We make household appliances that other brands sell under their own names, and several of them want a robot vacuum and mop with lidar, plus its charging dock, for flats with hard floors and thin rugs. It should clean on its own and park itself. The owner empties the dirt and refills the water by hand. Plan on 100,000 sets a year. Each brand prints its own name, so leave a plain area on top for that.

The robot has to turn round between chair legs 360 mm apart (soft bristles don't count) and get under furniture with 110 mm of air below it. Keep it under 3.5 kg with water and dirt inside. It should hold at least 350 ml of dirt and 200 ml of water, run for an hour at full suction on one charge, make at least 2,000 Pa at the fan and drive at 0.25 m/s or more. It must cross 6 mm metal door bars with the mop on, stay off the stairs, and stop when it is lifted or bumps into something. The dock stands loose against a wall, within 160 mm wide, 120 mm deep and 100 mm high. It runs from the 24 V, 1 A adapter we already buy, which has a 5.5 x 2.1 mm plug.

We're a plastics moulder with a hand assembly line. Our toolroom doesn't build unscrewing moulds, and the line has screwdrivers and small presses, no robots. At home the owner must be able to change the brushes, filter and battery with nothing more than a cross-head screwdriver.

# The design

The gaps come first. To turn between legs 360 mm apart, everything stiff must stay in a 360 mm circle about the midpoint of the drive wheels. A square-fronted body reaches into corners better, but the wheel wells span 281 mm, so its front could stand only √(180² − 140.5²) = 113 mm ahead of the axle, and battery and caster in a row need 140. So the body is round, 320 mm across, with the axle line through its centre. A side brush sweeps about 20 mm beyond the right side instead.

**A turning head under 110 mm**

The lidar, from its base to its cap, is 36.5 mm high. Stood on an 80 mm deck it would reach 116.5 and fail. I sink its base to z 62, just above the main board and ahead of the box, so that only the slot for the beam (z 84.7) and the cap stand out, and the top is at 98.5. A flat motor turns the head through a round belt, about 5 to 1. Coils carry power and an optical link carries data, so no wire twists. Three posts, each 8 degrees wide, carry the cap and cost a little of the view.

Caster, battery and main board go in front, brush and wheels in the middle, dirt and water behind. Water could sit in the mop plate, but the gap over the plate, 6.5 mm under the chassis and 8 to 18 under the box, holds only about 210 ml before any wall, and a roof alone would take 40. One rear box holds both: dirt in front, about 81 x 124 x 43 mm = 430 ml, and a tank wrapped round behind it, about 250 ml. It comes out in one pull.

A blower on the left draws through the bin and its filter. A peristaltic pump feeds two nozzles, whose water runs down the mop plate's front ramp to ten 1.5 mm holes over the cloth. Its hoses are 2.5 x 4 mm silicone.

The controller holds the fan to 20 W, and full suction then takes 44 W. Three 3.5 Ah cells would last 37.8/44 = 52 minutes. Four, at 14.4 V, hold 50.4 Wh and last 69.

**The door bar sizes the drive**

At the limit of 3.5 kg (34 N), a 70 mm wheel on a 6 mm edge has a lever of √(35² − 29²) = 19.6 mm, so each wheel needs 34 x 19.6 / 2 = 333 N mm. The 370-size motor stalls at 20 mN m. Two stages of 12 to 46 teeth give 20 x 14.7 x 0.81 = 238 N mm even when stalled. Three stages give 56 to 1, and I allow 500 N mm at peak. The motor's 5,800 rpm becomes 103 at the wheel; I run it at 82, which is 0.30 m/s.

At peak the last mesh carries 500/13.8 = 36 N. On module 0.6 teeth 5 mm wide, with a form factor of 0.3, that is 40 MPa: acceptable for the acetal pinion and the PA6 wheel in short bursts, not all day. A stalled motor would give 20 x 56 x 0.73 = 820 N mm, and 66 MPa, about where acetal yields; the driver's 1.65 A limit isn't shown to prevent that, and must be set to the motor's current at 500. The 3.5 mm square of the steel axle sees 500/(0.208 x 3.5³) = 56 MPa. A ball bearing beside the wheel takes the load, and the far end runs in the acetal cover. The side brush uses the same gears and axle, and gets about 41 N mm.

The gear case is also the suspension arm. It drops 27 mm when the robot is lifted, which trips a switch.

A fixed main brush would meet the bar with its guard, 3 mm above the floor. So brush, motor and guard hang on a frame that swings up 7 degrees about a pivot behind the roller. The guard's 35 degree front ramp starts at z 12, and its knee can rise by 7 mm. Near the pivot the guard hardly rises, so there the bar lifts the body, and the sprung arms keep the wheels on the floor. The brush motor gives 11 mN m x 6.9 x 0.85 = 65 N mm at 1,300 rpm. The mop plate's ramp starts at 7.3 mm, above the bar. Where it is cut back for brush and wheels, the same slope of 16 degrees would start at only 4 to 5 mm, and a bar crossed askew could catch there. So the ramp is steeper behind these cuts, 27 and 33 degrees, and starts at 7.3 mm there too.

**Docking without lifting the nose**

Charging contacts on the bumper would need wires across a part that moves 4 mm, and would push it in as a crash does. Instead the robot drives over two sprung leaves with pads under its nose. Each leaf is phosphor bronze, 8 x 0.5 mm, with a lever of about 37 mm: 3EI/L³ = 0.54 N/mm. A lift of 2.7 mm gives 1.5 N at 163 MPa, and still 1.0 N if the parts stack up 0.8 mm low. Together they press up with 3 N. That takes all of the caster's load of about 1 N, and the rest already comes off the wheels. A funnel in the dock's foot guides the caster, and three infrared beacons guide the approach.

**Materials and moulds**

At 100,000 a year nearly every plastic shape earns its own mould. Outer shells have 2.4 mm walls and housings about 2. Without unscrewing moulds, screws form their own threads in plain cored holes. Chassis and battery cover surround the cells, so they are flame-rated PC-ABS; most other housings are ABS. The box is smoke-tinted PC, welded along its seam, so the owner sees dirt and water. The line has no ultrasonic welder: will you buy one, or shall the box and the mop plate's two grips be welded outside? Windows are infrared PC. Gears are acetal and PA6. Both cluster gears in a gearbox are one part, so the middle mesh runs acetal on acetal, which wears faster; its life has to be tested. Axles and caster stem are cold headed, pads and contacts stamped, seals die-cut. Motors, blower, pump, bearings, sensors and cells are bought.

**Building it, and opening it again**

The chassis is the base. Sensors and caster go in first, some of them from below, then brush unit, wheel arms, side gearbox, blower, pump and board, all from above. Most leads to the rear lie in forks on the wheel housings; those to the wheel arms and the brush motor must flex. Eight screws from below hold the upper shell. Its four leads are plugged in through a hatch in the deck, which the glued top plate then covers. That plate is also the plain area for the brand's name.

From below, the battery comes out after two screws and slides off a blade connector. The brush guard unclips, the side brush has one cross-recessed nut, and the filter lifts out under the box's lid.

**Check against the brief**

The model below doesn't yet have the higher side brush hub, the turret's switch or the dock's jack, which hold up its release.

- Turning in 360 mm: met, 320. Height 110: met, 98.5.
- Mass 3.5 kg: about 2.7 dry plus 0.35 of water and dirt, 3.05. To be weighed.
- Dirt and water: met by volume, about 430 and 250 ml.
- One hour: to be tested. With the fan at its rated 25 W the robot would take 49 W, and 62 minutes on the cells' rated capacity would leave 3%, which so fast a discharge may eat, and ageing will. So the controller holds the fan to 20 W: 50.4/44 = 69 minutes, enough until fast discharge and ageing together have taken an eighth of the capacity.
- 2,000 Pa at the fan: to be measured with the fan held to 20 W. The blower is rated 2,500 Pa at 25 W, which leaves about 2,500 x (20/25)^(2/3) = 2,150 Pa, only 7% over. Speed: met, 0.30 m/s.
- Door bar: missed until the side brush hangs higher. Torque is there, but the tyre needs a grip of 19.6/29 = 0.68 or a lug that catches the edge. While the bar lifts the body by the guard's rear or the mop plate, mainly the arm springs press the wheels down, and their force has still to be worked out. The side brush's hub hangs 4.1 mm above the floor, so a bar that slants and meets it before the caster has climbed, or one too narrow to hold the caster up meanwhile, could catch it. The hub and its arms must hang above 6 mm; the arms are 4.6 mm thick and would then strike the chassis at z 10, so they, the nut and the slope of the bristles have to be worked out anew. To be tested.
- Thin rugs: open. The damp cloth always touches the floor, and nothing senses a rug. May the owner take the mop off for rugs, or must it lift?
- Stairs, lifting, bumps: six cliff sensors, two drop switches, two bumper switches. To be tested. Missed for an edge 85 to 98.5 mm up: it clears beam and bumper and strikes the turret, which needs a switch of its own.
- Parking itself: to be tested.
- Dock: met, 143 x 107 x 90.4 mm. Its feet grip with about 0.8 x (1.5 + 3) = 3.6 N, against 0.9 N of drag as the robot leaves.
- Adapter: power met; charging takes 0.83 A x 16.8 V = 14 W of its 24. The jack for its 5.5 x 2.1 mm plug isn't in the model yet, and must go on the dock board.
- Changes at home: met, as told above. Area for the name: met, 138 mm of plain plate behind the turret.

Weak spots I accept:
- The lidar sees nothing lower than about 85 mm, so the bumper finds shoes.
- The caster carries only about 1 N by my estimate, so the contacts already unload it, and can't be made much stiffer.
- A repair inside means prising off the glued top plate.
- The blower's plug is rated 2 A, and 25 W reaches that at 12.5 V, so the 20 W limit protects the plug too: at 11 V, with the pack nearly empty, the fan then draws 1.8 A.

design.py (build123d, millimetres) builds the pieces and their assembly, and ends with product, the parts list, where each made piece names the folder of its shop programs. Its other words: bodies: what moves as one, the first standing still; joins: how the copies of a body hold; joints: a tree, each at 0 in the pose drawn; stops: copies that meet at the end of a range; couples: gears, screws, belts and cables; rolls: how it runs on the floor; springs: their two ends; cables: drawn only; order: each copy with the way it comes from, and how far; show: about six seconds of the product at work; along: threaded on before the wire is fixed; bends: pressed aside as the other moves; limbs: a latch, tab or flap that bends as part of its piece; yearly: how many are made in a year; spec: the ratings, loads, sizes and flows of such a product; drives: what moves each axis; tools: tool points with their payload. Part 1 of 5:

FILE: design.py
"""Robot vacuum and mop with lidar, parked nose first on its charging dock. +x is toward the tail, -y the robot's left."""
from functools import cache
from math import acos, atan2, cos, degrees, dist, hypot, pi, radians, sin, sqrt, tan

from build123d import *


# Moulding and fastening
WALL, THIN, LIGHT = 2.4, 2.0, 1.8  # large shells, housings, gear cases
DRAFT, TALL_DRAFT, SHUT_DRAFT = 1.0, 0.6, 3.0  # the last at edges where the mould's halves shut on each other
COVE, LIGHT_COVE, ROOT = 1.0, 0.8, 0.5  # inside corners of walls, of light walls, and at the roots of ribs and bosses
PLAY, GRIP, PIN_GRIP, GLUE = 0.2, 0.05, 0.03, 0.1  # running clearance, press fits and glue gap, on the diameter
BOSS_D, PILOT_D, CLEAR_D, HEAD_ROOM_D = 6.0, 2.3, 3.2, 6.4  # for 2.9 thread-forming screws
SMALL_BOSS_D, SMALL_PILOT_D, SMALL_CLEAR_D, SMALL_HEAD_ROOM_D = 5.2, 1.7, 2.4, 4.8  # for 2.2 ones
PIN_D, PIN_FLOOR, LAND = 2.0, 1.0, 2.0  # gear and roller pins, the wall that shuts their holes; the straight part of a moulded seat
LEAD_IN, BARB, GATE_STUB = 0.4, 0.6, 0.4  # the last is added to a seam in which a gate's stub lies
SIDES = LEFT, RIGHT = (-1, 1)

# Body
BODY_R, DECK_Z = 160, 80
RIM_ROUND, RIM_CREST_R, RIM_FOOT_R = 5, 153.6, 149.3
PLATE_R, PLATE_Z = 146, 77.6
SHELL_Z = 77.5
CEILING_Z = SHELL_Z - WALL
DECK_FRONT_R = 154
FLANK_X, FLANK_Z = 14.5, 20.8  # front end and lower edge of the flanks
GRILLE_COLUMNS = [(24.5, 38.5), (44, 56), (60.5, 70.5), (74.5, 82.5), (86, 92)]
GRILLE_ROWS, GRILLE_Z, GRILLE_PITCH, GRILLE_SLOT = 10, 25.8, 5.2, 2.0
OPEN_ROWS, BLIND_DEPTH = range(2, 9), 1.3  # the other rows, and the first column, are blind
FLUTE_DEPTH, FLUTE_R, FLUTE_SHIFT = 0.75, 5, 1.25
TRIM_Y, TRIM_TOP_Y, TRIM_Z, TRIM_TOP_Z, TRIM_INNER_R = 91, 88.5, 67, 77.2, 146
REAR_WINDOW_Y, REAR_WINDOW_R = 22.3, 157.9
TRIM_SCREWS, TRIM_BOSS_Z = [(138, -60), (138, 60)], 70.4
KEY_X, KEY_R, KEY_TOP_Z, KEY_FOOT_Z, KEY_DISH, KEY_STEP, KEY_TRAVEL, KEY_LIFT = -103.6, 9.6, 80.3, 72, 0.9, 1, 0.3, 0.2
KEY_PITCH = 2 * KEY_R + PLAY
KEYS = [(KEY_X - KEY_PITCH / 2, 0), (KEY_X + KEY_PITCH / 2, 0)]
KEY_BOARD_Z, KEY_BOARD_SIZE, KEY_SCREW_Y = 66.1, (38, 44), 17
KEY_SCREWS = [(KEY_X, s * KEY_SCREW_Y) for s in SIDES]
HATCH, LEAD_SLOT = (-81.5, -67, -24, 24), (134, 145, -2.5, 2.5)  # in the deck, for the shell's plugs and the rear receiver's lead
PLATE_GATE, GATE_ROOM_D, GATE_ROOM_DEPTH = (20, 0), 7, 0.7  # the top plate's sprue, and the room for a sprue's stub
TROUGH, TROUGH_W, TROUGH_Z = [(136, 0), (20, -42), (-58, -42), (-74, -22)], 3.2, 75.4

# Bumper
BUMPER_END_X, BUMPER_Z, BUMPER_INNER_R, BUMPER_TRAVEL, BUMPER_FLOAT = 6, 18.4, 151, 4, 2
STRIP_END_X, STRIP_TOP_Z, STRIP_INNER_R = -8, 28.4, 148.6
NOSE_WINDOW_Y, NOSE_WINDOW_Z = 41, (44.5, 57.5)
STRIP_SCREW_R, STRIP_SCREW_ANGLES, BUMPER_BOSS_Z = 154.4, (106, 125, 162, 198, 235, 254), 31
GUIDE_PEGS, NOSE_PEG, GUIDE_PEG_D = [(-19, s * 147.8) for s in SIDES], (-150.4, 0), 4.4  # two on the strip, and one under the chassis' lip
BUMPER_SPRING_X, BUMPER_SPRING_Y, BUMPER_SPRING_Z, BUMPER_SPRING_D = (-143.5, -127.5), 58, 35, 6
BUMPER_SWITCH = (-130, 41, 34)

# Chassis, all
FLOOR_Z, FLOOR_T, FLAT_R, LIP_FOOT_R, LIP_Z, LIP_R = 10, 3, 134, 144, 20.7, 156.8
FLOOR_TOP_Z, LIP_TOP_Z = FLOOR_Z + FLOOR_T, LIP_Z + FLOOR_T
BULKHEAD_X, BULKHEAD_Y, BULKHEAD_Z, CHEEK_Z, RIB = -47.5, 56, 46, 62, 1.4
TOWERS = [(x, s * y) for x, y in ((-116, 79), (-52, 66), (6, 147), (84, 123.5)) for s in SIDES]
TOWER_D, TOWER_Z = 10, 62
FRONT_CLIFFS, REAR_CLIFFS = [(141, a) for a in (190, 170, 236, 124)], [(151, a) for a in (298, 62)]  # radius, angle
CLIFF_BODY, LENS_T, FRONT_LENS, REAR_LENS = (5, 10, 11), 3.5, (-2.7, 2.7, 12.4), (-3.5, 9.3, 15)  # a lens' inner and outer edge and its width
PAD_X, PAD_Y, PAD_SIZE, PAD_T, PAD_TAB = -120, 36.5, (12, 15), 0.4, (4, 7)
BATTERY, BATTERY_SIZE, BATTERY_END, BATTERY_KEY_X = (-72.5, -4), (37, 78, 37), 12, -66  # four 18650 cells, and their circuit in the left end
BATTERY_Z, BATTERY_ROOF_Z, BATTERY_LEAD, LEAD_HOLE_D = 12, 50.4, (-84, -38), 16
CONNECTOR_BODY, CONNECTOR_FLANGE, CONNECTOR_BLADES = (12, 7), (22, 9), (9, 3, 6.4)  # in the roof of the battery bay, under the board
COVER_EAR_Y, COVER_EAR_R, COVER_HAT_Z = 50, 5, 14.4
BATTERY_SCREWS = [(BATTERY[0], BATTERY[1] + s * COVER_EAR_Y) for s in SIDES]
BOARD_X, BOARD_Y, BOARD_Z, BOARD_T, BOARD_CORNER = (-131, -51), 56, 55, 1.6, 12
BOARD_SCREWS = [(x, s * y) for x, y in ((-102, 26), (-56, 52)) for s in SIDES]
SPEAKER, SPEAKER_D = (-88, -72, 16), 28
SWITCH_SIZE, LEVER_TIP = (12.8, 5.8, 6.5), (9.6, 4.2)  # subminiature microswitch; its lever's reach from the middle, and its rise
RECEIVER_SIZE, FRONT_RECEIVERS, REAR_RECEIVER = (5, 12, 6), [(-132.5, s * 7, 46) for s in SIDES], (151.5, 0, 68.8)
SEPTUM_X, SEPTUM_Z = -147, 54  # the rib that gives each front receiver its own side
NOZZLE_X, NOZZLE_Y, NOZZLE_D, NOZZLE_L = 30, 58, 4, 12
NOZZLES, HOSE_CLIP_Y, HOSE_Z = [(NOZZLE_X, s * NOZZLE_Y) for s in SIDES], 42, 68.3

# Caster
CASTER_X, CASTER_TRAIL, CASTER_D, CASTER_W = -119, 6.5, 22, 18
CASTER_WELL_R, CASTER_ROOF_Z, CASTER_BOSS_Z, STEM_D = 21.5, 33, 43, 4

# Three spur stages, the same in both wheels and the side brush
MODULE, PINION_TEETH, WHEEL_TEETH, SHIFT = 0.6, 12, 46, 0.35
STAGE, STAGE_RATIO = MODULE * (PINION_TEETH + WHEEL_TEETH) / 2, WHEEL_TEETH / PINION_TEETH
GEAR_W, PINION_W, OUTPUT_W, GEAR_PIN_L = 3, 5.5, 5, 16
PIN_BOSS_D, GEAR_RECESS, COVER_RIM = 4.6, 2, 3  # the boss of a gear pin reaches this far into its gear, and the cover into its case
PIN_SLOT = 0.25  # how far a gear pin may lie nearer to the axle, or further from it, in the cover
GEAR_LEVELS = (2.3, 5.8, 9.3)  # first cluster, second cluster, output gear, above the motor's face
CASE_R, CASE_MOTOR_R, CASE_DEPTH, CASE_SCREW_R = 16.8, 14.3, 14.8, 18.4
AXLE_D, AXLE_SQUARE, AXLE_CORNER_D, AXLE_JOURNAL_D, AXLE_ENDS, AXLE_SHOULDER = 5, 3.5, 4.7, 3, (-18, 16.5), -4
AXLE_THREAD, AXLE_NUT_LEVEL, AXLE_STUD_LEVEL = 3, -13.5, -12.9
AXLE_BEARING, AXLE_BEARING_LEVEL, AXLE_SEAT_D = (5, 11, 5), -4.2, AXLE_D + 0.004  # 685, on a seat ground to k5
COLLAR_D, COLLAR_LEVELS, HUB_LEVEL = 6.6, (0.8, 2.3), -6  # collar and hub's nose clamp the bearing's inner ring
WHEEL_MOTOR = dict(d=24.4, length=31, pilot=(6.4, 1.5), pitch=17, thread=3, shaft=2, flat=(2.2, 5.6), tail=5.5)  # 370 size
FLAT_MOTOR = dict(d=24.4, length=12.4, pilot=(6.4, 1.5), pitch=16, thread=2, shaft=2, flat=(2.2, 8.6), tail=0)  # 300 size
BRUSH_MOTOR = dict(d=27.7, length=38, pilot=(10, 2.3), pitch=16, thread=2.5, shaft=2.3, flat=(8.4, 12.4), tail=0)  # 385 size
SHAFT_FLAT = 0.4

# Wheel modules
WHEEL_R, WHEEL_W, WHEEL_Y, HUB_R, TREAD_R, TREAD_LUGS = 35, 18, 108, 30, 33, 20
ARM_Y, ARM_ANGLE, ARM_DROP = 118, 166.7, 27
ARM_PIVOT, PIVOT_D, PIVOT_Y = (-58, 28), 4, (108.3, 112.3, 134.6, 140.3)  # x and z; ends of pin and of arm's tube
PIVOT_WAIST = (PIVOT_Y[1] + PIVOT_Y[2]) / 2 - ARM_Y
ARM_HOOK, SPRING_POST, ARM_SPRING_Y, ARM_SPRING_D, HOOK_D = (-54, 66), (30, 66), 123.5, 6, 3.8
WELL_X, WELL_Y, WELL_ROUND, SEAT_Z, HOUSING_TOP_Z = (-70, 40), (95, 140.5), 8, 33, 73.6
HOUSING_SCREWS, PUNCH_D = [(-68.5, 91.6), (-29, 145.6), (45.4, 126)], 2.6  # a punch drives the pivot pin out
LEAD_FORKS, FORK_Y, FORK_Z = (-24, 20), 91.4, 68.9  # for the leads that pass the wheels
DROP_SWITCH = (-44, 89.5, 22.1)

# Main brush
ROLLER, ROLLER_R, ROLLER_CORE_D, ROLLER_Y, BRISTLE_TWIST = (-12, 19), 19, 20, 66, 70
HOOD_R, HOOD_Y, HOOD_Z = 21, 76, 5
BRUSH_PIVOT, BRUSH_PIVOT_D, BRUSH_FLOAT, BRUSH_DROP = (28, SEAT_Z), 4.2, 7, 1.5
BRUSH_MODULE, BRUSH_STAGES, BRUSH_ANGLE = 0.8, ((13, 42), (14, 30)), 56
BRUSH_CASE_R, BRUSH_CASE_DEPTH, BRUSH_LEVELS, BRUSH_GEAR_W, BRUSH_PIN_L = (15.2, 20, 15), 13, (2.4, 8.4), 4, 14
BRUSH_BEARING, IDLE_BEARING, BLOCK = (15, 21, 4), (3, 7, 3), 11  # 6702, 683
DRIVE_SQUARE, DRIVE_SOCKET, ROLLER_SHIFT, BRUSH_RECESS = 8, (-3, 4), 7, 3  # the socket's mouth and floor; the roller slides out of it by this much
HOOD_SCREWS = [(-26.5, 39.5), (13.6, 8.2)]
DUCT_X, DUCT_Y, MOUTH_Y, MOUTH_Z, SEAL_W, SEAL_T = 30, 36, 30, (28, 46), 5, 8
GUARD_HOOK_Y, GUARD_LEDGE_Z, STOP_POST = 60, 21, (-13, 62)
SKID_X, SKID_ANGLE, SKID_RIBS = (-43.5, -30.5), 35, (-15, 0, 15)  # the guard's front ramp, on which a sill lifts the frame
GUARD_MOUTH, SCRAPER_X, SCRAPER_Z = (-28, 3, 69), (5.6, 7), 6.2  # front, rear and half length; the scraper's groove

# Side brush
SIDE_BRUSH, SIDE_REACH, SIDE_ANGLE = (-90, 97), 84, 98
SIDE_CASE_Z, SIDE_TRAIN, SIDE_WELL_R, SIDE_ARM, TUFT_Z, TUFT_D = 28, (-92, -88, 14), 14, 24, 6.5, 2.6
SIDE_SCREWS, SLEEVE_NUT = [(-103, 46), (-56, 78)], (4, 7.5, 7, 2.2)  # sleeve and head of the nut

# Turret and lidar
TURRET_X, TURRET_R, TURRET_FOOT_R, TURRET_TOP_Z, TURRET_DISC_R = -28, 33.9, 35.3, 98.5, 29.5
TURRET_SLOT_Z, TURRET_POST_ANGLE, TURRET_POST_ARC = 89.4, 31, 8
HEAD_R, HEAD_TOP_Z, BEAM_Z, LENS_Y = 30.3, 94.5, 84.7, 8
LIDAR_Z, LIDAR_SCREW_R, LIDAR_MOTOR_Y = 62, 41, 47
LIDAR_BEARING, LIDAR_BEARING_Z, ROTOR_TOP_Z = (20, 32, 7), 65.5, 74.8  # 6804
BELT_D, BELT_Z, LAND_R, PULLEY_R, COIL_D, CORE_Z, CORE_EAR_T, CORE_SCREW_Y = 1.8, 69, 28.5, 5, 16, 78, 1.5, 22

# Box
BOX_X, BOX_Y, WING_X, WING_Y, BOX_R = 36, 85, 101, 118.2, 159.6
BOX_LOW_Z, BIN_Z, WING_Z, SEAM_Z, BOX_TOP_Z = 11.4, 15, 21.5, 46, 66.5
HIGH_SEAM_Z, SEAM_STEP_Y, REVEAL = 51.5, (17, 36), (0.4, 0.8)  # the seam runs higher round the tank, and dips under the latch
SEAM_RAMP_X = (84, 99)
ARCH_Y, ARCH_Z, ARCH_X = 25, 16, 136
POCKET_X, POCKET_Y, POCKET_Z, LATCH_TRAVEL = 128.5, 22.3, 50.1, 2.5
LATCH_X, LATCH_POST_X, LATCH_EAR_Z, LATCH_HOOK_Z, TONGUE_Z = 143, 136.8, 60, 69, 57
PARTITION_X, BOX_TRAVEL, BAY_GAP, BAY_TOP_Z = 119, 130, 0.4, 66
SHELF_Z, BIN_OPENING, LID_PIVOT, LID_KNUCKLE_R = 61.5, (49, 112, 76), (41.2, 64.2), 2.5
LID_Z, LID_RIBS, LID_OPEN = LID_PIVOT[1] + LID_KNUCKLE_R - WALL, (26, 76), 100
CATCH_X, CATCH_Z, CATCH_W, CATCH_T, CATCH_BEND, SCOOP_Y = 110, 53, 10, 1.6, 4, 10  # the lid's hook and the finger's way under the lid
CATCH_LEDGE_W = CATCH_W + 3.4
FILTER_Y, FILTER_T, FOAM_T, GASKET_T = -57.5, 11, 5, 4
FLAP_PIVOT_X, FLAP_AXLE_D = 40.2, 2.4
FILL, FILL_D, VALVE, VALVE_D, VALVE_X = (133, -56), 13, (103, 33), 6.5, (WING_X - 0.4, WING_X + 8.6)
FILL_TAB, TAB_HOLLOW = (8, 19), (14, 5)  # the plug's pull tab and the hollow under its end

# Blower and pump
FAN_X, FAN_Y, FAN_R, FAN_W, FAN_INLET_D, FAN_SEAL_D = 69, -90, 27, 18, 26, 38
FAN_SEAL_T, SHOE_D, SHOE_LEVELS, SHOE_ANGLE = 4.5, 44, (1.6, 3.2, -FAN_Y - BOX_Y - 0.05), 23  # skirt, back and face, from the blower's inlet
FAN_SCREWS, FAN_EAR_Z = [(FAN_X + s * 21, -113) for s in SIDES], 30
PUMP_X, PUMP_SCREWS, PUMP_EAR_Z = (58, 94), [(52, 103), (72, 116)], 26
PUMP_OUTLETS, PUMP_OUTLET_Z = [(PUMP_X[1] - 8, VALVE[0] + s * 4.5) for s in SIDES], 46
HOSE_BORE, HOSE_D, HOSE_BEND, BARB_D, BARB_L = 2.5, 4, 12.5, 3, 3.5

# Mop
MOP_X, MOP_Y, MOP_R, MOP_Z, MOP_RIM_Z, MOP_CORNER_R, CLOTH_T = 44, 126.5, 157.6, 1.5, 5.2, 12, 2
MOP_BLOCK_Y, MOP_GRIP_PLACE, MOP_GRIP_SIZE = (89, 117), (153.8, 52), (4.4, 12, 12.4)
MOP_NOSE, MOP_NOTCHES = (24, 7.3), ((32.5, 40), (35, 96))  # the ramp's lower edge, and where it is cut back for brush and wheels
GUTTER_X, DRIP_D, DRIPS = 52, 1.5, [(48.5, s * y) for y in range(22, 119, 24) for s in SIDES]
TAPES, TAPE_SIZE, TAPE_Z = [(95, s * 54) for s in SIDES], (70, 20), (2, 2.5, 3.1)  # loops under hooks
MOP_TAB_X, MOP_TAB_Y, MOP_CATCH_Y, MOP_CATCH_Z = (121.5, 129), 84.65, 83.7, 16.5
MOP_RIBS_X, MOP_RIB_Y = ((103, 117), (130, 140)), 40
TAIL_X, TAIL_D, TAIL_W, TAIL_LUG_Y = 146, 12.6, 8.5, (4.55, 7)

# Dock
DOCK_X, DOCK_W, DOCK_D, DOCK_TOP_Z = -189.5, 139, 41, 90.4
FOOT_X, FOOT_Y, FOOT_Z, FOOT_BLEND, DOCK_ROUND = (-210.8, -104), 71.5, 14.6, 6, 2.2  # the foot is a wedge, this high at its back
RAMP_END_Z, DOCK_Z = 2.6, 0.6
PLATEAU_X, PLATEAU_Y, PLATEAU_Z = -146, 46, 12.2  # over the contacts
DOCK_WINDOW_X, DOCK_WINDOW_Z, DOCK_WINDOW_T = -187, (37, 88), 1.2
DOCK_REBATE_Z = (DOCK_WINDOW_Z[0] - GATE_STUB, DOCK_WINDOW_Z[1])  # the lower seam has room for the stub of the window's gate
NOTCH_X, NOTCH_W, NOTCH_Z = -187.5, 8.7, 9.4
CASTER_BAY, FUNNEL = (-130, 14), (14, 10)  # the bay's end and half width; length and spread of its mouth
BASE_X, BASE_TOP_Z = -127, DOCK_Z + LIGHT
FEET, FEET_D, FEET_T = [(x, s * y) for x, y in ((-199, 61), (-135, 58)) for s in SIDES], 8, 1
PLUG_BAY_Y, PLUG_BAY_Z, JACK, JACK_MOUTH_Y, DOCK_WALL = (-56, 15.6), 22, (-184.5, 9.6), 16.2, 1.6  # open underneath; the jack's x and z
DOCK_TOWERS, DOCK_TOWER_Z = [(-197, s * 48) for s in SIDES], 76
RAMP_SCREWS, RAMP_HAT_Z = [(-152, s * 22) for s in SIDES], 4.2
DOCK_BOARD_X, DOCK_BOARD_Y, DOCK_BOARD_Z = -192.6, 39, (3, 76)
BEACON_PITCH, BEACON_Z, BEACON_SLIT, BEACON_Y, BAFFLE_H = 8, 49, 2, 22, 8  # three lamps: one shines through a slit, the others to their own sides
CONTACT_ROOT, CONTACT_LEADS, CONTACT_W, CONTACT_T, CONTACT_BEND_R = (-162, 6.8), ((35, 15), (35, 20)), 8, 0.5, 1
CONTACT_STEP, CONTACT_TAIL, CONTACT_BENDS = 3, 7.5, (-45, 45, 45, -45, -30)  # the root stands this much over the arm
CONTACT_LIFT = 2.7  # the free hump stands this far above the pad's face, and the docked robot presses it down
CONTACT_BITE = 0.3  # of that lift, this much is drawn into the pad, and the rest is formed into the arm

# JST sockets: series and ways, middle of the row of pins, turn from facing -y. Leads that would do harm in another's socket don't fit it
# A series' sizes: pitch, pins to back and to mouth, height, width beside the pins
SERIES = {"PH": (2, 1.4, 6.2, 4.8, 3.9), "EH": (2.5, 1.5, 6.7, 4.2, 5), "VH": (3.96, 2, 13.4, 8.5, 3.9)}
REACH, PLUG_OUT, HATCH_ROW_X, VH_HOLE_D = SERIES["PH"][2], 2, -78, 1.7
EDGE_Y, FRONT_X = BOARD_Y - REACH, BOARD_X[0] + REACH
KEY_SOCKET = ("PH4", (KEY_BOARD_SIZE[0] / 2 - REACH, 17.2), 90)
SOCKETS = {
    "battery": ("VH3", (-113, BATTERY_LEAD[1]), 90), "main brush": ("VH2", (BOARD_X[1] - SERIES["VH"][2], -40), 90),
    "speaker": ("PH2", (-107, -EDGE_Y), 0), "fan": ("PH4", (-89, -EDGE_Y), 0), "left rear cliff": ("PH3", (-99, -EDGE_Y), 0),
    "side brush": ("PH2", (-104.5, EDGE_Y), 180), "pump": ("EH2", (-87.75, BOARD_Y - SERIES["EH"][2]), 180), "right rear cliff": ("PH3", (-96.5, EDGE_Y), 180),
    "left side cliff": ("PH3", (-115, -EDGE_Y), 0), "right side cliff": ("PH3", (-112.5, EDGE_Y), 180), "pads": ("PH5", (FRONT_X, 0), 270),
    **{f"{stem} {name}": (kind, (x, s * EDGE_Y), 90 + s * 90) for name, kind, x in (("drop", "PH2", -80), ("wheel", "PH6", -69))
       for stem, s in (("left", LEFT), ("right", RIGHT))},
    **{f"{stem} {name}": (kind, (FRONT_X, s * y), 270) for name, kind, y in (("receiver", "PH3", 17), ("front cliff", "PH3", 28), ("bumper", "PH2", 38))
       for stem, s in (("left", LEFT), ("right", RIGHT))},
}
HATCH_SOCKETS = {name: (f"{kind} upright", (HATCH_ROW_X, y), 90)
                 for name, kind, y in (("rear receiver", "PH3", -15), ("keys", "PH4", -5), ("lidar", "EH3", 6), ("lidar motor", "EH2", 16))}


# ---------------------------------------------------------------- sketches and features

def polar(r, angle, centre=(0, 0)):
    return centre[0] + r * cos(radians(angle)), centre[1] + r * sin(radians(angle))


def turn_about(point, centre, angle):
    return polar(dist(point, centre), degrees(atan2(point[1] - centre[1], point[0] - centre[0])) + angle, centre)


def both(places):
    return [(x, s * y) for s in SIDES for x, y in places]


def lean(height, angle=TALL_DRAFT):
    return height * tan(radians(angle))


def skin_r(z):
    """Radius of the body's drafted side at a height."""
    return BODY_R - lean(z - BUMPER_Z)


def outline(points):
    """A polygon; a third number rounds that corner."""
    with BuildSketch() as sketch:
        with BuildLine():
            Polyline([p[:2] for p in points], close=True)
        make_face()
        for x, y, r in (p for p in points if len(p) == 3 and p[2]):
            fillet(sketch.vertices().sort_by_distance((x, y, 0))[0], r)
    return sketch.sketch


def rect(x0, x1, y0, y1, r=0):
    (x0, x1), (y0, y1) = sorted((x0, x1)), sorted((y0, y1))
    return outline([(x0, y0, r), (x1, y0, r), (x1, y1, r), (x0, y1, r)])


def pad(at, length, width, r=0):
    return rect(at[0] - length / 2, at[0] + length / 2, at[1] - width / 2, at[1] + width / 2, r)


def disc(r, *places):
    with BuildSketch() as sketch:
        with Locations(*(places or [(0, 0)])):
            Circle(r)
    return sketch.sketch


def slot(a, b, r):
    with BuildSketch() as sketch:
        SlotCenterPoint(((a[0] + b[0]) / 2, (a[1] + b[1]) / 2), b, 2 * r)
    return sketch.sketch


def merged(shapes):
    with BuildSketch() as sketch:
        add(list(shapes))
    return sketch.sketch


def rounded_off(shape, r, *places):
    """A sketch with the corners rounded that lie nearest to these places."""
    with BuildSketch() as sketch:
        add(shape)
        for place in places:
            fillet(sketch.vertices().sort_by_distance((*place, 0))[0], r)
    return sketch.sketch


def grown(shape, by):
    with BuildSketch() as sketch:
        add(shape)
        offset(amount=by)
    return sketch.sketch


def paired(shape):
    """A sketch and its mirror image about the x axis."""
    return merged([shape, Rot(180, 0, 0) * shape])


def feature(solids, mode):
    if mode == Mode.PRIVATE:
        return Part(solids)
    add(solids, mode=mode)


def prism(shape, z0, z1, taper=DRAFT, mode=Mode.ADD, plane=Plane.XY, edge=0):
    """Extrudes a sketch from z0 to z1. It narrows toward z1 by the taper, and edge rounds that end."""
    way, solids = plane.z_dir * (1 if z1 > z0 else -1), []
    for face in shape.faces():
        with BuildPart() as body:
            extrude(plane.offset(z0) * face, abs(z1 - z0), dir=way)
            if taper:
                draft([f for f in body.faces() if abs(f.normal_at().dot(way)) < 0.5], Plane(plane.offset(z0).origin, z_dir=way), taper)
            if edge:
                fillet(body.faces().sort_by(Axis((0, 0, 0), way))[-1].edges(), edge)
        solids += body.solids()
    return feature(solids, mode)


def turned(profile, places=((0, 0),), mode=Mode.ADD, plane=Plane.XY, arc=360):
    """Revolves a section of (radius, height) about an upright axis at each place."""
    with BuildPart() as body:
        revolve(Plane.XZ * (outline(profile) if isinstance(profile, list) else profile), Axis.Z, arc)
    return feature([plane.location * Pos(*p) * s for p in places for s in body.solids()], mode)


def posts(places, d, z0, z1, taper=DRAFT, mode=Mode.ADD, plane=Plane.XY):
    """Round bosses of diameter d at z0, narrowing toward z1."""
    return turned([(0, z0), (d / 2, z0), (d / 2 - lean(abs(z1 - z0), taper), z1), (0, z1)], places, mode, plane)


def holes(places, d, z0, z1, taper=0, plane=Plane.XY):
    posts(places, d, z0, z1, taper, Mode.SUBTRACT, plane)


def cut(shape, z0, z1, taper=0, plane=Plane.XY, edge=0):
    prism(shape, z0, z1, taper, Mode.SUBTRACT, plane, edge)


def keep(shape, z0, z1, taper=0, plane=Plane.XY):
    prism(shape, z0, z1, taper, Mode.INTERSECT, plane)


def pilots(places, mouth, floor, d=PILOT_D, plane=Plane.XY):
    """Cored holes for thread-forming screws, drafted, with a lead-in."""
    lead, flare = 0.4 if floor > mouth else -0.4, lean(abs(floor - mouth) / 2)
    turned([(0, mouth), (d / 2 + flare + 0.3, mouth), (d / 2 + flare, mouth + lead), (d / 2 - flare, floor), (0, floor)], places, Mode.SUBTRACT, plane)


def bores(places, d, mouth, floor, plane=Plane.XY):
    """Straight holes with a lead-in."""
    lead = LEAD_IN if floor > mouth else -LEAD_IN
    turned([(0, mouth), (d / 2 + LEAD_IN, mouth), (d / 2, mouth + lead), (d / 2, floor), (0, floor)], places, Mode.SUBTRACT, plane)


def broached(section, size, mouth, floor, taper=0):
    """A hole of a section that is a function of its size, with a lead-in."""
    cut(section(size), mouth, floor, taper)
    cut(section(size + 1.5 * LEAD_IN), mouth, mouth + (LEAD_IN if floor > mouth else -LEAD_IN), 45)


def coved(z, r):
    """Rounds the inside corners in which walls meet a floor or roof at height z."""
    walls = {e: f for f in faces() if abs(f.normal_at().Z) < 0.5 for e in f.edges()}
    floors = [f for f in faces().filter_by(Plane.XY) if abs(f.center().Z - z) < 0.01]
    fillet([e for f in floors for e in f.edges() if e in walls and (walls[e].center().Z - z) * f.normal_at().Z > 0], r)


def square(size, corner=0.0):
    return pad((0, 0), size, size, corner)


def seat_side(r, shoulder, mouth, flare=1):
    """Section of a bearing's seat from its shoulder: a land, draft and a lead-in. A spigot has a flare of -1."""
    way, eased = (1 if mouth > shoulder else -1), r + flare * lean(abs(mouth - shoulder) - LAND, 2 * DRAFT)
    return [(r, shoulder), (r, shoulder + way * LAND), (eased, mouth - way * 0.3), (eased + flare * 0.3, mouth)]


def cradles(places, length, width, floor, depth=4):
    """Hollow pedestals, each with a pocket at (x, y, z) into which a small part is pressed."""
    for x, y, z in places:
        prism(pad((x, y), length + 3, width + 3, 1), z + depth, floor, -TALL_DRAFT)
        broached(lambda size: pad((x, y), length + size, width + size), -GRIP, z + depth, z)
        if z - floor > 4:
            cut(pad((x, y), length - 1.4, width - 1.4), z, floor + 2, TALL_DRAFT)


def gear_outline(module, teeth, shift=0.0):
    """Involute teeth of 20 degrees, one on the x axis, thinned for backlash."""
    pressure, pitch_r = radians(20), module * teeth / 2
    base_r, tip_r, root_r = pitch_r * cos(pressure), pitch_r + module * (1 + shift), pitch_r - module * (1.25 - shift)
    thickness = module * (pi / 2 + 2 * shift * tan(pressure) - 0.1)
    start_r = max(base_r, root_r)
    half = lambda r: degrees(thickness / 2 / pitch_r + tan(pressure) - pressure - tan(acos(base_r / r)) + acos(base_r / r))
    flank, edges = [(r, half(r)) for r in (start_r, (start_r + tip_r) / 2, tip_r)], []
    for k in range(teeth):
        at, foot = 360 * k / teeth, flank[0][1]
        for way in SIDES:
            edges.append(Edge.make_three_point_arc(*(polar(r, at + way * a) for r, a in flank)))
            if root_r < start_r:
                edges.append(Edge.make_line(polar(root_r, at + way * foot), polar(start_r, at + way * foot)))
        edges.append(Edge.make_line(*(polar(tip_r, at + way * flank[2][1]) for way in SIDES)))
        edges.append(Edge.make_line(polar(root_r, at + foot), polar(root_r, at + 360 / teeth - foot)))
    return Face(Wire(edges))


def meshed(centre, teeth, phase, other, other_teeth):
    """The angle at which the other gear stands, so that it meshes with this one."""
    line = degrees(atan2(other[1] - centre[1], other[0] - centre[0]))
    return line + 180 + 180 / other_teeth - (phase - line) * teeth / other_teeth


def flatted(d):
    """Section of a motor shaft with its flat."""
    return disc(d / 2) & rect(-d, d / 2 - SHAFT_FLAT, -d, d)


def mirrored(part):
    with BuildPart() as image:
        add(part)
        mirror(about=Plane.XZ, mode=Mode.REPLACE)
    return image.part


def train(start, angles):
    """Centres of the output gear, both clusters and the motor."""
    centres = [start]
    for angle in angles:
        centres.append(polar(STAGE, angle, centres[-1]))
    return centres


def phases(centres, start):
    angles = [start]
    for a, b in zip(centres, centres[1:]):
        angles.append(meshed(a, WHEEL_TEETH, angles[-1], b, PINION_TEETH))
    return angles


# Places that follow from the sizes. The arm and the brush drive are drawn in x and z about their output axes.
ARM_GEARS = train((0, 0), [ARM_ANGLE] * 3)
ARM_SCREWS = [polar(CASE_SCREW_R, 80), polar(CASE_SCREW_R, 230, ARM_GEARS[2]), polar(CASE_SCREW_R, -30)]
SIDE_GEARS = train((0, 0), SIDE_TRAIN)
SIDE_COVER_SCREWS = [polar(CASE_SCREW_R, 100), polar(CASE_SCREW_R, 175, SIDE_GEARS[2]), polar(CASE_SCREW_R - 2.5, -70, SIDE_GEARS[3])]
BRUSH_SPANS = [BRUSH_MODULE * sum(stage) / 2 for stage in BRUSH_STAGES]
BRUSH_GEARS = [(0, 0), polar(BRUSH_SPANS[1], BRUSH_ANGLE), polar(sum(BRUSH_SPANS), BRUSH_ANGLE)]
BRUSH_COVER_SCREWS = [polar(BRUSH_CASE_R[0] + 1.6, 175), polar(BRUSH_CASE_R[1] + 1.6, -22, BRUSH_GEARS[1]), polar(BRUSH_CASE_R[2] + 1.6, 130, BRUSH_GEARS[2])]
STRIP_SCREWS = [polar(STRIP_SCREW_R, a) for a in STRIP_SCREW_ANGLES]
LIDAR_SCREWS = [polar(LIDAR_SCREW_R, a) for a in (45, 135, 225, 315)]
MOP_GRIPS = [(MOP_GRIP_PLACE[0], s * MOP_GRIP_PLACE[1]) for s in SIDES]
GRILLE_LEVELS = [GRILLE_Z + k * GRILLE_PITCH for k in range(GRILLE_ROWS)]
SIDEWAYS = Plane.XZ  # sketches in x and z; heights on it run toward -y
ENDWAYS = Plane.YZ  # sketches in y and z; heights on it run toward +x


def from_axle(point):
    return point[0], point[1] - WHEEL_R


def from_roller(point):
    return point[0] - ROLLER[0], point[1] - ROLLER[1]


def shifted(point, by):
    return point[0] + by[0], point[1] + by[1]


def motor_holes(motor, centre, angle):
    return [polar(s * motor["pitch"] / 2, angle, centre) for s in SIDES]


def radially(r, angle, z=0):
    return Rot(0, 0, angle) * Pos(r, 0, z)


# ---------------------------------------------------------------- top plate, upper shell and keys

def key_hole(grow=0.0):
    return slot(*KEYS, KEY_R + PLAY + grow)


def make_top_plate():
    with BuildPart() as plate:
        turned([(0, PLATE_Z), (PLATE_R, PLATE_Z), (PLATE_R, DECK_Z, 1.2), (0, DECK_Z)])
        cut(disc(TURRET_FOOT_R + 0.4, (TURRET_X, 0)) + key_hole(), PLATE_Z, DECK_Z)
    return plate.part


def rim_outside(foot_z):
    return [(skin_r(foot_z), foot_z), (skin_r(DECK_Z), DECK_Z, RIM_ROUND), (RIM_CREST_R, DECK_Z)]


def rim_inside(foot_z):
    return [(RIM_CREST_R, DECK_Z - WALL), (skin_r(DECK_Z - WALL) - WALL, DECK_Z - WALL, RIM_ROUND - WALL), (skin_r(foot_z) - WALL, foot_z)]


def trim_outline(grow=0.0):
    return outline([(-TRIM_Y - grow, TRIM_Z - 1), (TRIM_Y + grow, TRIM_Z - 1), (TRIM_TOP_Y + grow, TRIM_TOP_Z + grow, 3),
                    (-TRIM_TOP_Y - grow, TRIM_TOP_Z + grow, 3)])


def box_opening(mode=Mode.SUBTRACT):
    half = WING_Y + BAY_GAP + lean(TRIM_Z - BUMPER_Z)
    return prism(rect(WING_X - 6, BODY_R + 20, -half, half), BUMPER_Z, TRIM_Z, TALL_DRAFT, mode)


def trim_opening():
    with BuildPart() as opening:
        prism(trim_outline(PLAY), WING_X + 15, BODY_R + 20, 0, plane=ENDWAYS)
        holes([(0, 0)], 2 * RIM_CREST_R, FLANK_Z, DECK_Z)
    return opening.part


def grille_slots(through):
    """Cutters for the open or the blind slots of both flanks; each reaches only through the wall."""
    cutters = []
    for column, (x0, x1) in enumerate(GRILLE_COLUMNS):
        inner, outer = sqrt((BODY_R - 4) ** 2 - x1 ** 2), sqrt((BODY_R + 1) ** 2 - x0 ** 2)
        cutter = prism(rect(x0, x1, -GRILLE_SLOT / 2, GRILLE_SLOT / 2, 0.8), inner, outer, 0, Mode.PRIVATE, SIDEWAYS).solid()
        levels = [z for row, z in enumerate(GRILLE_LEVELS) if (column > 0 and row in OPEN_ROWS) == through]
        cutters += [Location((0, 0, z), (turn, 0, 0)) * cutter for z in levels for turn in (0, 180)]
    return cutters


def float_room(r):
    """What stays inside a radius of the bumper wherever a knock from the side pushes it."""
    return disc(r, (BUMPER_FLOAT, BUMPER_FLOAT)) & disc(r, (BUMPER_FLOAT, -BUMPER_FLOAT))


def trough_plan(width):
    return merged(slot(a, b, width / 2) for a, b in zip(TROUGH, TROUGH[1:]))


def make_upper_shell():
    with BuildPart() as shell:
        # rim and flanks behind the bumper
        turned([*rim_outside(FLANK_Z), (RIM_FOOT_R, SHELL_Z), (0, SHELL_Z), (0, CEILING_Z), (RIM_FOOT_R + 0.6, CEILING_Z), *rim_inside(FLANK_Z)])
        with BuildPart():  # the flanks' front ends
            foot, edge_r = LIP_TOP_Z + 0.3, skin_r(DECK_Z) - 1
            turned([(RIM_FOOT_R + 0.6, foot), (edge_r, foot), (edge_r, DECK_Z - 1, RIM_ROUND - 1), (RIM_CREST_R, DECK_Z - 1), (RIM_FOOT_R, SHELL_Z - 1)])
            keep(rect(FLANK_X - 1, FLANK_X + WALL + 0.6, -BODY_R - 5, BODY_R + 5), DECK_Z, foot - 1, TALL_DRAFT)
        cut(rect(-BODY_R - 10, FLANK_X, -BODY_R - 10, BODY_R + 10), DECK_Z, FLANK_Z - 1, -TALL_DRAFT)
        box_opening()
        add(trim_opening(), mode=Mode.SUBTRACT)
        # front deck with a skirt, inside the bumper's travel
        front = disc(DECK_FRONT_R, (BUMPER_TRAVEL, 0)) & float_room(DECK_FRONT_R + 0.6) & rect(-BODY_R, FLANK_X + 1, -BODY_R, BODY_R)
        prism(front, CEILING_Z, SHELL_Z, 0)
        with BuildPart():
            outer, inner, taper = DECK_FRONT_R - 0.4, DECK_FRONT_R - 0.4 - THIN, lean(CEILING_Z - BAY_TOP_Z, DRAFT)
            turned([(inner - 2 * COVE, CEILING_Z + 1), (inner - 2 * COVE, CEILING_Z), (inner, CEILING_Z, COVE), (inner + taper, BAY_TOP_Z),
                    (outer - taper, BAY_TOP_Z), (outer, CEILING_Z)], [(BUMPER_TRAVEL, 0)])
            keep(rect(-BODY_R, WELL_X[0] - 3, -BODY_R, BODY_R), CEILING_Z + 1, BAY_TOP_Z, DRAFT)
        prism(key_hole(1.6), CEILING_Z, KEY_FOOT_Z + 1.2 + KEY_LIFT, 0)
        cut(disc(TURRET_FOOT_R + 0.4, (TURRET_X, 0)) + key_hole(), KEY_FOOT_Z, SHELL_Z)
        # bosses, box guides, ribs and the brush frame's upper stop
        lidar = [shifted(p, (TURRET_X, 0)) for p in LIDAR_SCREWS]
        for places, z in ((TOWERS, TOWER_Z), (lidar, LIDAR_Z + 2 * THIN), (KEY_SCREWS, KEY_BOARD_Z + BOARD_T)):
            posts(places, BOSS_D, z, SHELL_Z - 0.2, -DRAFT)
            pilots(places, z, CEILING_Z + 1.1)
        posts(TRIM_SCREWS, SMALL_BOSS_D, TRIM_BOSS_Z, CEILING_Z + 1.8, -DRAFT)
        pilots(TRIM_SCREWS, TRIM_BOSS_Z, CEILING_Z + 1.1, SMALL_PILOT_D)
        guides = paired(rect(BOX_X, PARTITION_X, BOX_Y - 2.4, BOX_Y - 0.6)) + rect(BOX_X - 1.8, BOX_X, 0.6 - BOX_Y, BOX_Y - 0.6)
        guides += paired(merged(rect(BOX_X, PARTITION_X, y - 0.8, y + 0.8) for y in LID_RIBS))  # these hold the lid on its gasket
        ribs = paired(pad((-78, 74), RIB, 96) + pad((-106, 45), 56, RIB)) + pad((12, 0), RIB, 100)
        for plan, z in ((guides, BOX_TOP_Z + 0.3), (ribs, CEILING_Z - 5)):
            with BuildPart():  # their roots are rounded on a sheet that is lost in the deck
                prism(grown(plan, COVE), CEILING_Z, CEILING_Z + 0.5, 0)
                prism(plan, CEILING_Z, z)
                coved(CEILING_Z, ROOT)
        hood_top = turn_about(ROLLER, BRUSH_PIVOT, -BRUSH_FLOAT)[1] + HOOD_R + THIN
        prism(pad(STOP_POST, 8, 1.8) + pad(STOP_POST, 1.8, 6), CEILING_Z, hood_top, TALL_DRAFT)
        # the way of the rear receiver's lead over the box, and the hatch; the top plate covers both
        prism(trough_plan(TROUGH_W + 2 * RIB), CEILING_Z + 0.1, TROUGH_Z - RIB, 0)
        cut(trough_plan(TROUGH_W), SHELL_Z, TROUGH_Z)
        cut(rect(*HATCH, 3) + rect(*LEAD_SLOT, 1), SHELL_Z, TROUGH_Z - RIB)
        holes([PLATE_GATE], GATE_ROOM_D, SHELL_Z, SHELL_Z - GATE_ROOM_DEPTH, 30)
        # grilles: flutes about an axis a little behind the body's, so that they run out toward the box, and slots in them
        with BuildPart(mode=Mode.SUBTRACT):
            turned(disc(FLUTE_R, *[(skin_r(z) - FLUTE_DEPTH + FLUTE_R, z) for z in GRILLE_LEVELS]), [(FLUTE_SHIFT, 0)])
            keep(rect(0, WING_X, -BODY_R - 20, BODY_R + 20), 0, DECK_Z + 10)
        add(grille_slots(True), mode=Mode.SUBTRACT)
        with BuildPart(mode=Mode.SUBTRACT):
            add(grille_slots(False))
            holes([(0, 0)], 2 * (skin_r(FLANK_Z) - BLIND_DEPTH), FLANK_Z, DECK_Z, TALL_DRAFT)
    return shell.part


def trim_section(inner_r):
    """The rim's outer shape, from a drafted inner face at inner_r."""
    return outline([*rim_outside(TRIM_Z), (RIM_CREST_R, TRIM_Z)]) & outline([(inner_r, TRIM_Z), (BODY_R, TRIM_Z), (BODY_R, TRIM_TOP_Z),
        (inner_r + 0.15, TRIM_TOP_Z)])


def make_rear_trim():
    with BuildPart() as trim:
        section = trim_section(REAR_WINDOW_R - LIGHT) + rect(TRIM_INNER_R, REAR_WINDOW_R, TRIM_Z, TRIM_Z + LIGHT)
        turned(rounded_off(section, LIGHT_COVE, (REAR_WINDOW_R - LIGHT, TRIM_Z + LIGHT)))
        keep(trim_outline(), WING_X, BODY_R + 1, plane=ENDWAYS)
        with BuildPart(mode=Mode.SUBTRACT):
            prism(rect(RIM_FOOT_R, BODY_R + 2, -REAR_WINDOW_Y - 0.1, REAR_WINDOW_Y + 0.1), TRIM_Z, DECK_Z, -DRAFT)
            holes([(0, 0)], 2 * REAR_WINDOW_R, TRIM_Z, DECK_Z, TALL_DRAFT)
        cut(rect(RIM_CREST_R, BODY_R, -10, 10), TRIM_Z + LIGHT, DECK_Z, -DRAFT)
        cradles([REAR_RECEIVER], *RECEIVER_SIZE[:2], TRIM_Z + 1, 2.5)
        posts(TRIM_SCREWS, SMALL_HEAD_ROOM_D + 3, TRIM_Z, TRIM_BOSS_Z)
        holes(TRIM_SCREWS, SMALL_HEAD_ROOM_D, TRIM_Z, TRIM_Z + 2)
        holes(TRIM_SCREWS, SMALL_CLEAR_D, TRIM_Z, TRIM_BOSS_Z)
    return trim.part


def make_rear_window():
    with BuildPart() as window:
        turned(trim_section(REAR_WINDOW_R - 0.5))
        holes([(0, 0)], 2 * REAR_WINDOW_R + GLUE, TRIM_Z, DECK_Z, TALL_DRAFT)
        keep(rect(0, BODY_R + 1, -REAR_WINDOW_Y, REAR_WINDOW_Y), TRIM_Z, DECK_Z)
    return window.part

def make_key():
    """Half of the pill with its round button, about the centre of the dish."""
    plan = lambda r, reach, corner=0: disc(r) + outline([(0, -r), (reach, -r, corner), (reach, r, corner), (0, r)])
    dish_r = KEY_R - 0.4
    with BuildPart() as key:
        prism(plan(KEY_R, KEY_R), KEY_FOOT_Z, KEY_TOP_Z - KEY_STEP, TALL_DRAFT)
        posts([(0, 0)], 2 * KEY_R - 0.3, KEY_TOP_Z - KEY_STEP, KEY_TOP_Z)
        prism(plan(KEY_R + 1.2, KEY_R) & rect(-2 * KEY_R, KEY_R, -2 * KEY_R, 2 * KEY_R), KEY_FOOT_Z, KEY_FOOT_Z + 1.2, 0)
        cut(plan(KEY_R - 1.4, KEY_R - 1.4, COVE), KEY_FOOT_Z, KEY_TOP_Z - WALL, DRAFT)
        posts([(0, 0)], 2.6, KEY_FOOT_Z, KEY_TOP_Z - 2, -DRAFT)
        coved(KEY_TOP_Z - WALL, LIGHT_COVE)
        ball_r = (dish_r ** 2 + KEY_DISH ** 2) / (2 * KEY_DISH)
        turned(disc(ball_r, (0, KEY_TOP_Z - KEY_DISH + ball_r)) & rect(0, KEY_R, KEY_FOOT_Z, KEY_TOP_Z + 1), mode=Mode.SUBTRACT)
    return key.part


# ---------------------------------------------------------------- bumper

def nose_opening(grow=0.0):
    return rect(-NOSE_WINDOW_Y - grow, NOSE_WINDOW_Y + grow, NOSE_WINDOW_Z[0] - grow, NOSE_WINDOW_Z[1] + grow, 3 + grow)


def strip_room(gap=0.0):
    """All that lies ahead of the strip's ends. They lean by three degrees, so that the moulds shut well there"""
    end_x, top = STRIP_END_X + lean((STRIP_TOP_Z - BUMPER_Z) / 2, SHUT_DRAFT - DRAFT) + 1.5 * gap, STRIP_TOP_Z + gap
    return prism(rect(-BODY_R - 20, end_x, -BODY_R - 20, BODY_R + 20), BUMPER_Z, top, SHUT_DRAFT, Mode.PRIVATE)


def make_bumper():
    flange_z = BUMPER_Z + THIN
    with BuildPart() as bumper:
        turned([*rim_outside(BUMPER_Z), (BUMPER_INNER_R, DECK_Z - 1), (BUMPER_INNER_R, DECK_Z - 2.1), *rim_inside(BUMPER_Z)])
        keep(rect(-BODY_R - 5, BUMPER_END_X, -BODY_R - 5, BODY_R + 5), BUMPER_Z, DECK_Z, TALL_DRAFT)
        add(strip_room(PLAY), mode=Mode.SUBTRACT)
        # the inside of both ends opens by three degrees, to let go of the slide
        inside = outline([(BUMPER_INNER_R - 5, BUMPER_Z - 1), *((r - 0.05, z - 0.05, *round_r) for r, z, *round_r in rim_inside(BUMPER_Z - 1)[::-1]),
                          (BUMPER_INNER_R - 0.05, DECK_Z - 2.15), (BUMPER_INNER_R - 0.05, DECK_Z + 1), (BUMPER_INNER_R - 5, DECK_Z + 1)])
        for side in SIDES:
            cut(inside, 0, side * 20, plane=Plane.XZ.rotated((0, 0, side * 93)))
        cut(nose_opening(), -BODY_R + 12, -BODY_R - 1, -6, ENDWAYS)
        # bosses for the strip on their shelves, spring pegs and the fingers that trip the switches
        posts(STRIP_SCREWS, SMALL_BOSS_D, flange_z, BUMPER_BOSS_Z, -DRAFT)
        prism(merged(radially(STRIP_SCREW_R, a) * rect(0.4, 3.8, -4.5, 4.5) for a in STRIP_SCREW_ANGLES), STRIP_TOP_Z + PLAY, BUMPER_BOSS_Z, 0)
        pilots(STRIP_SCREWS, flange_z, BUMPER_BOSS_Z - 1.5, SMALL_PILOT_D)
        pegs = [(s * BUMPER_SPRING_Y, BUMPER_SPRING_Z) for s in SIDES]
        crosses = lambda d: merged(pad(p, d, RIB) + pad(p, RIB, d) for p in pegs)
        with BuildPart():
            prism(crosses(BUMPER_SPRING_D + 0.6), BUMPER_SPRING_X[0], BUMPER_SPRING_X[0] - 6, -DRAFT, plane=ENDWAYS)
            keep(disc(skin_r(BUMPER_SPRING_Z) - WALL / 2), BUMPER_Z, DECK_Z)
        prism(crosses(BUMPER_SPRING_D - 1.6), BUMPER_SPRING_X[0], BUMPER_SPRING_X[0] + 4, plane=ENDWAYS)
        x, y, z = BUMPER_SWITCH
        fingers, lever_x = merged(pad((s * (y + LEVER_TIP[0] - 1.6), z + 3), 4, 2.4) for s in SIDES), x - SWITCH_SIZE[2] / 2 - LEVER_TIP[1]
        prism(fingers, -150.6, lever_x - 0.5, DRAFT, plane=ENDWAYS)
    return bumper.part


def make_bumper_strip():
    flange_z, wall_r = BUMPER_Z + THIN, skin_r(BUMPER_Z) - THIN
    with BuildPart() as strip:
        turned([(STRIP_INNER_R, BUMPER_Z), (BODY_R - 0.1, BUMPER_Z, 0.8), (BODY_R + 0.05, STRIP_TOP_Z), (wall_r + 0.15, STRIP_TOP_Z),
                (wall_r, flange_z, LIGHT_COVE), (STRIP_INNER_R, flange_z)])
        add(strip_room(), mode=Mode.INTERSECT)
        prism(paired(slot(GUIDE_PEGS[1], shifted(GUIDE_PEGS[1], (0, 4)), GUIDE_PEG_D / 2 + 0.2)), BUMPER_Z, flange_z, 0)
        posts(GUIDE_PEGS, GUIDE_PEG_D, flange_z, flange_z + 3, 0)
        cut(slot(shifted(NOSE_PEG, (-BUMPER_TRAVEL, 0)), (0, 0), (GUIDE_PEG_D + PLAY) / 2), BUMPER_Z, flange_z)
        r = SMALL_CLEAR_D / 2
        turned([(0, BUMPER_Z), (r + 1, BUMPER_Z), (r, BUMPER_Z + 1), (r, flange_z), (0, flange_z)], STRIP_SCREWS, Mode.SUBTRACT)
    return strip.part


def make_nose_window():
    low, high = NOSE_WINDOW_Z[0] - 3, NOSE_WINDOW_Z[1] + 3
    with BuildPart() as window:
        turned([(skin_r(z) - WALL - inset, z) for z, inset in ((low, 1.4), (low, 0.02), (high, 0.02), (high, 1.4))])
        keep(nose_opening(2.6), -BODY_R, -BODY_R + 20, plane=ENDWAYS)
    return window.part


# ---------------------------------------------------------------- chassis

def belly(lift=0.0, lip_round=0):
    """Section of the air under the chassis' dish, or under a surface lifted into its wall."""
    return [(0, 0), (2 * BODY_R, 0), (2 * BODY_R, LIP_Z + lift), (LIP_FOOT_R - 0.4 * lift, LIP_Z + lift, lip_round),
            (FLAT_R - 0.4 * lift, FLOOR_Z + lift), (0, FLOOR_Z + lift)]


def well_plan(inset=0.0):
    return rect(WELL_X[0] + inset, WELL_X[1] - inset, WELL_Y[0] + inset, WELL_Y[1] - inset, WELL_ROUND - inset)


def battery_plan(grow):
    return pad(BATTERY, BATTERY_SIZE[0] + 2 * grow, BATTERY_SIZE[1] + 2 * grow, grow)


def battery_cover_plan(grow):
    return battery_plan(3 + grow) + slot(*BATTERY_SCREWS, COVER_EAR_R + grow)


def lens_plan(lens, grow=0.0):
    inner, outer, width = lens
    return rect(inner - grow, outer + grow, -width / 2 - grow, width / 2 + grow, 1 + grow)


def peg_window(peg):
    """A diamond, which centres the bumper. A knock from the side swings the bumper about the nose peg, and its own side back onto the switch."""
    r, middle = (GUIDE_PEG_D + PLAY) / 2, shifted(peg, (BUMPER_TRAVEL / 2, 0))
    return outline([(*polar(BUMPER_FLOAT + r * sqrt(2), a, middle), r) for a in range(0, 360, 90)])


def blend_into_floor(z=FLOOR_TOP_Z):
    """Rounds the roots of the walls drawn so far, on a sheet that is lost in the chassis' floor."""
    posts([(0, 0)], 2 * BODY_R, z - 0.5, z, 0)
    coved(z, COVE)


def rooted(places, d, z, taper):
    """Round bosses of diameter d at height z, which widen toward the chassis' floor and blend into it."""
    foot = d / 2 + lean(z - FLOOR_TOP_Z, taper)
    turned([(0, FLOOR_Z + 1), (foot + 1.2 * COVE, FLOOR_Z + 1), (foot + 1.2 * COVE, FLOOR_TOP_Z), (foot, FLOOR_TOP_Z, COVE), (d / 2, z), (0, z)], places)
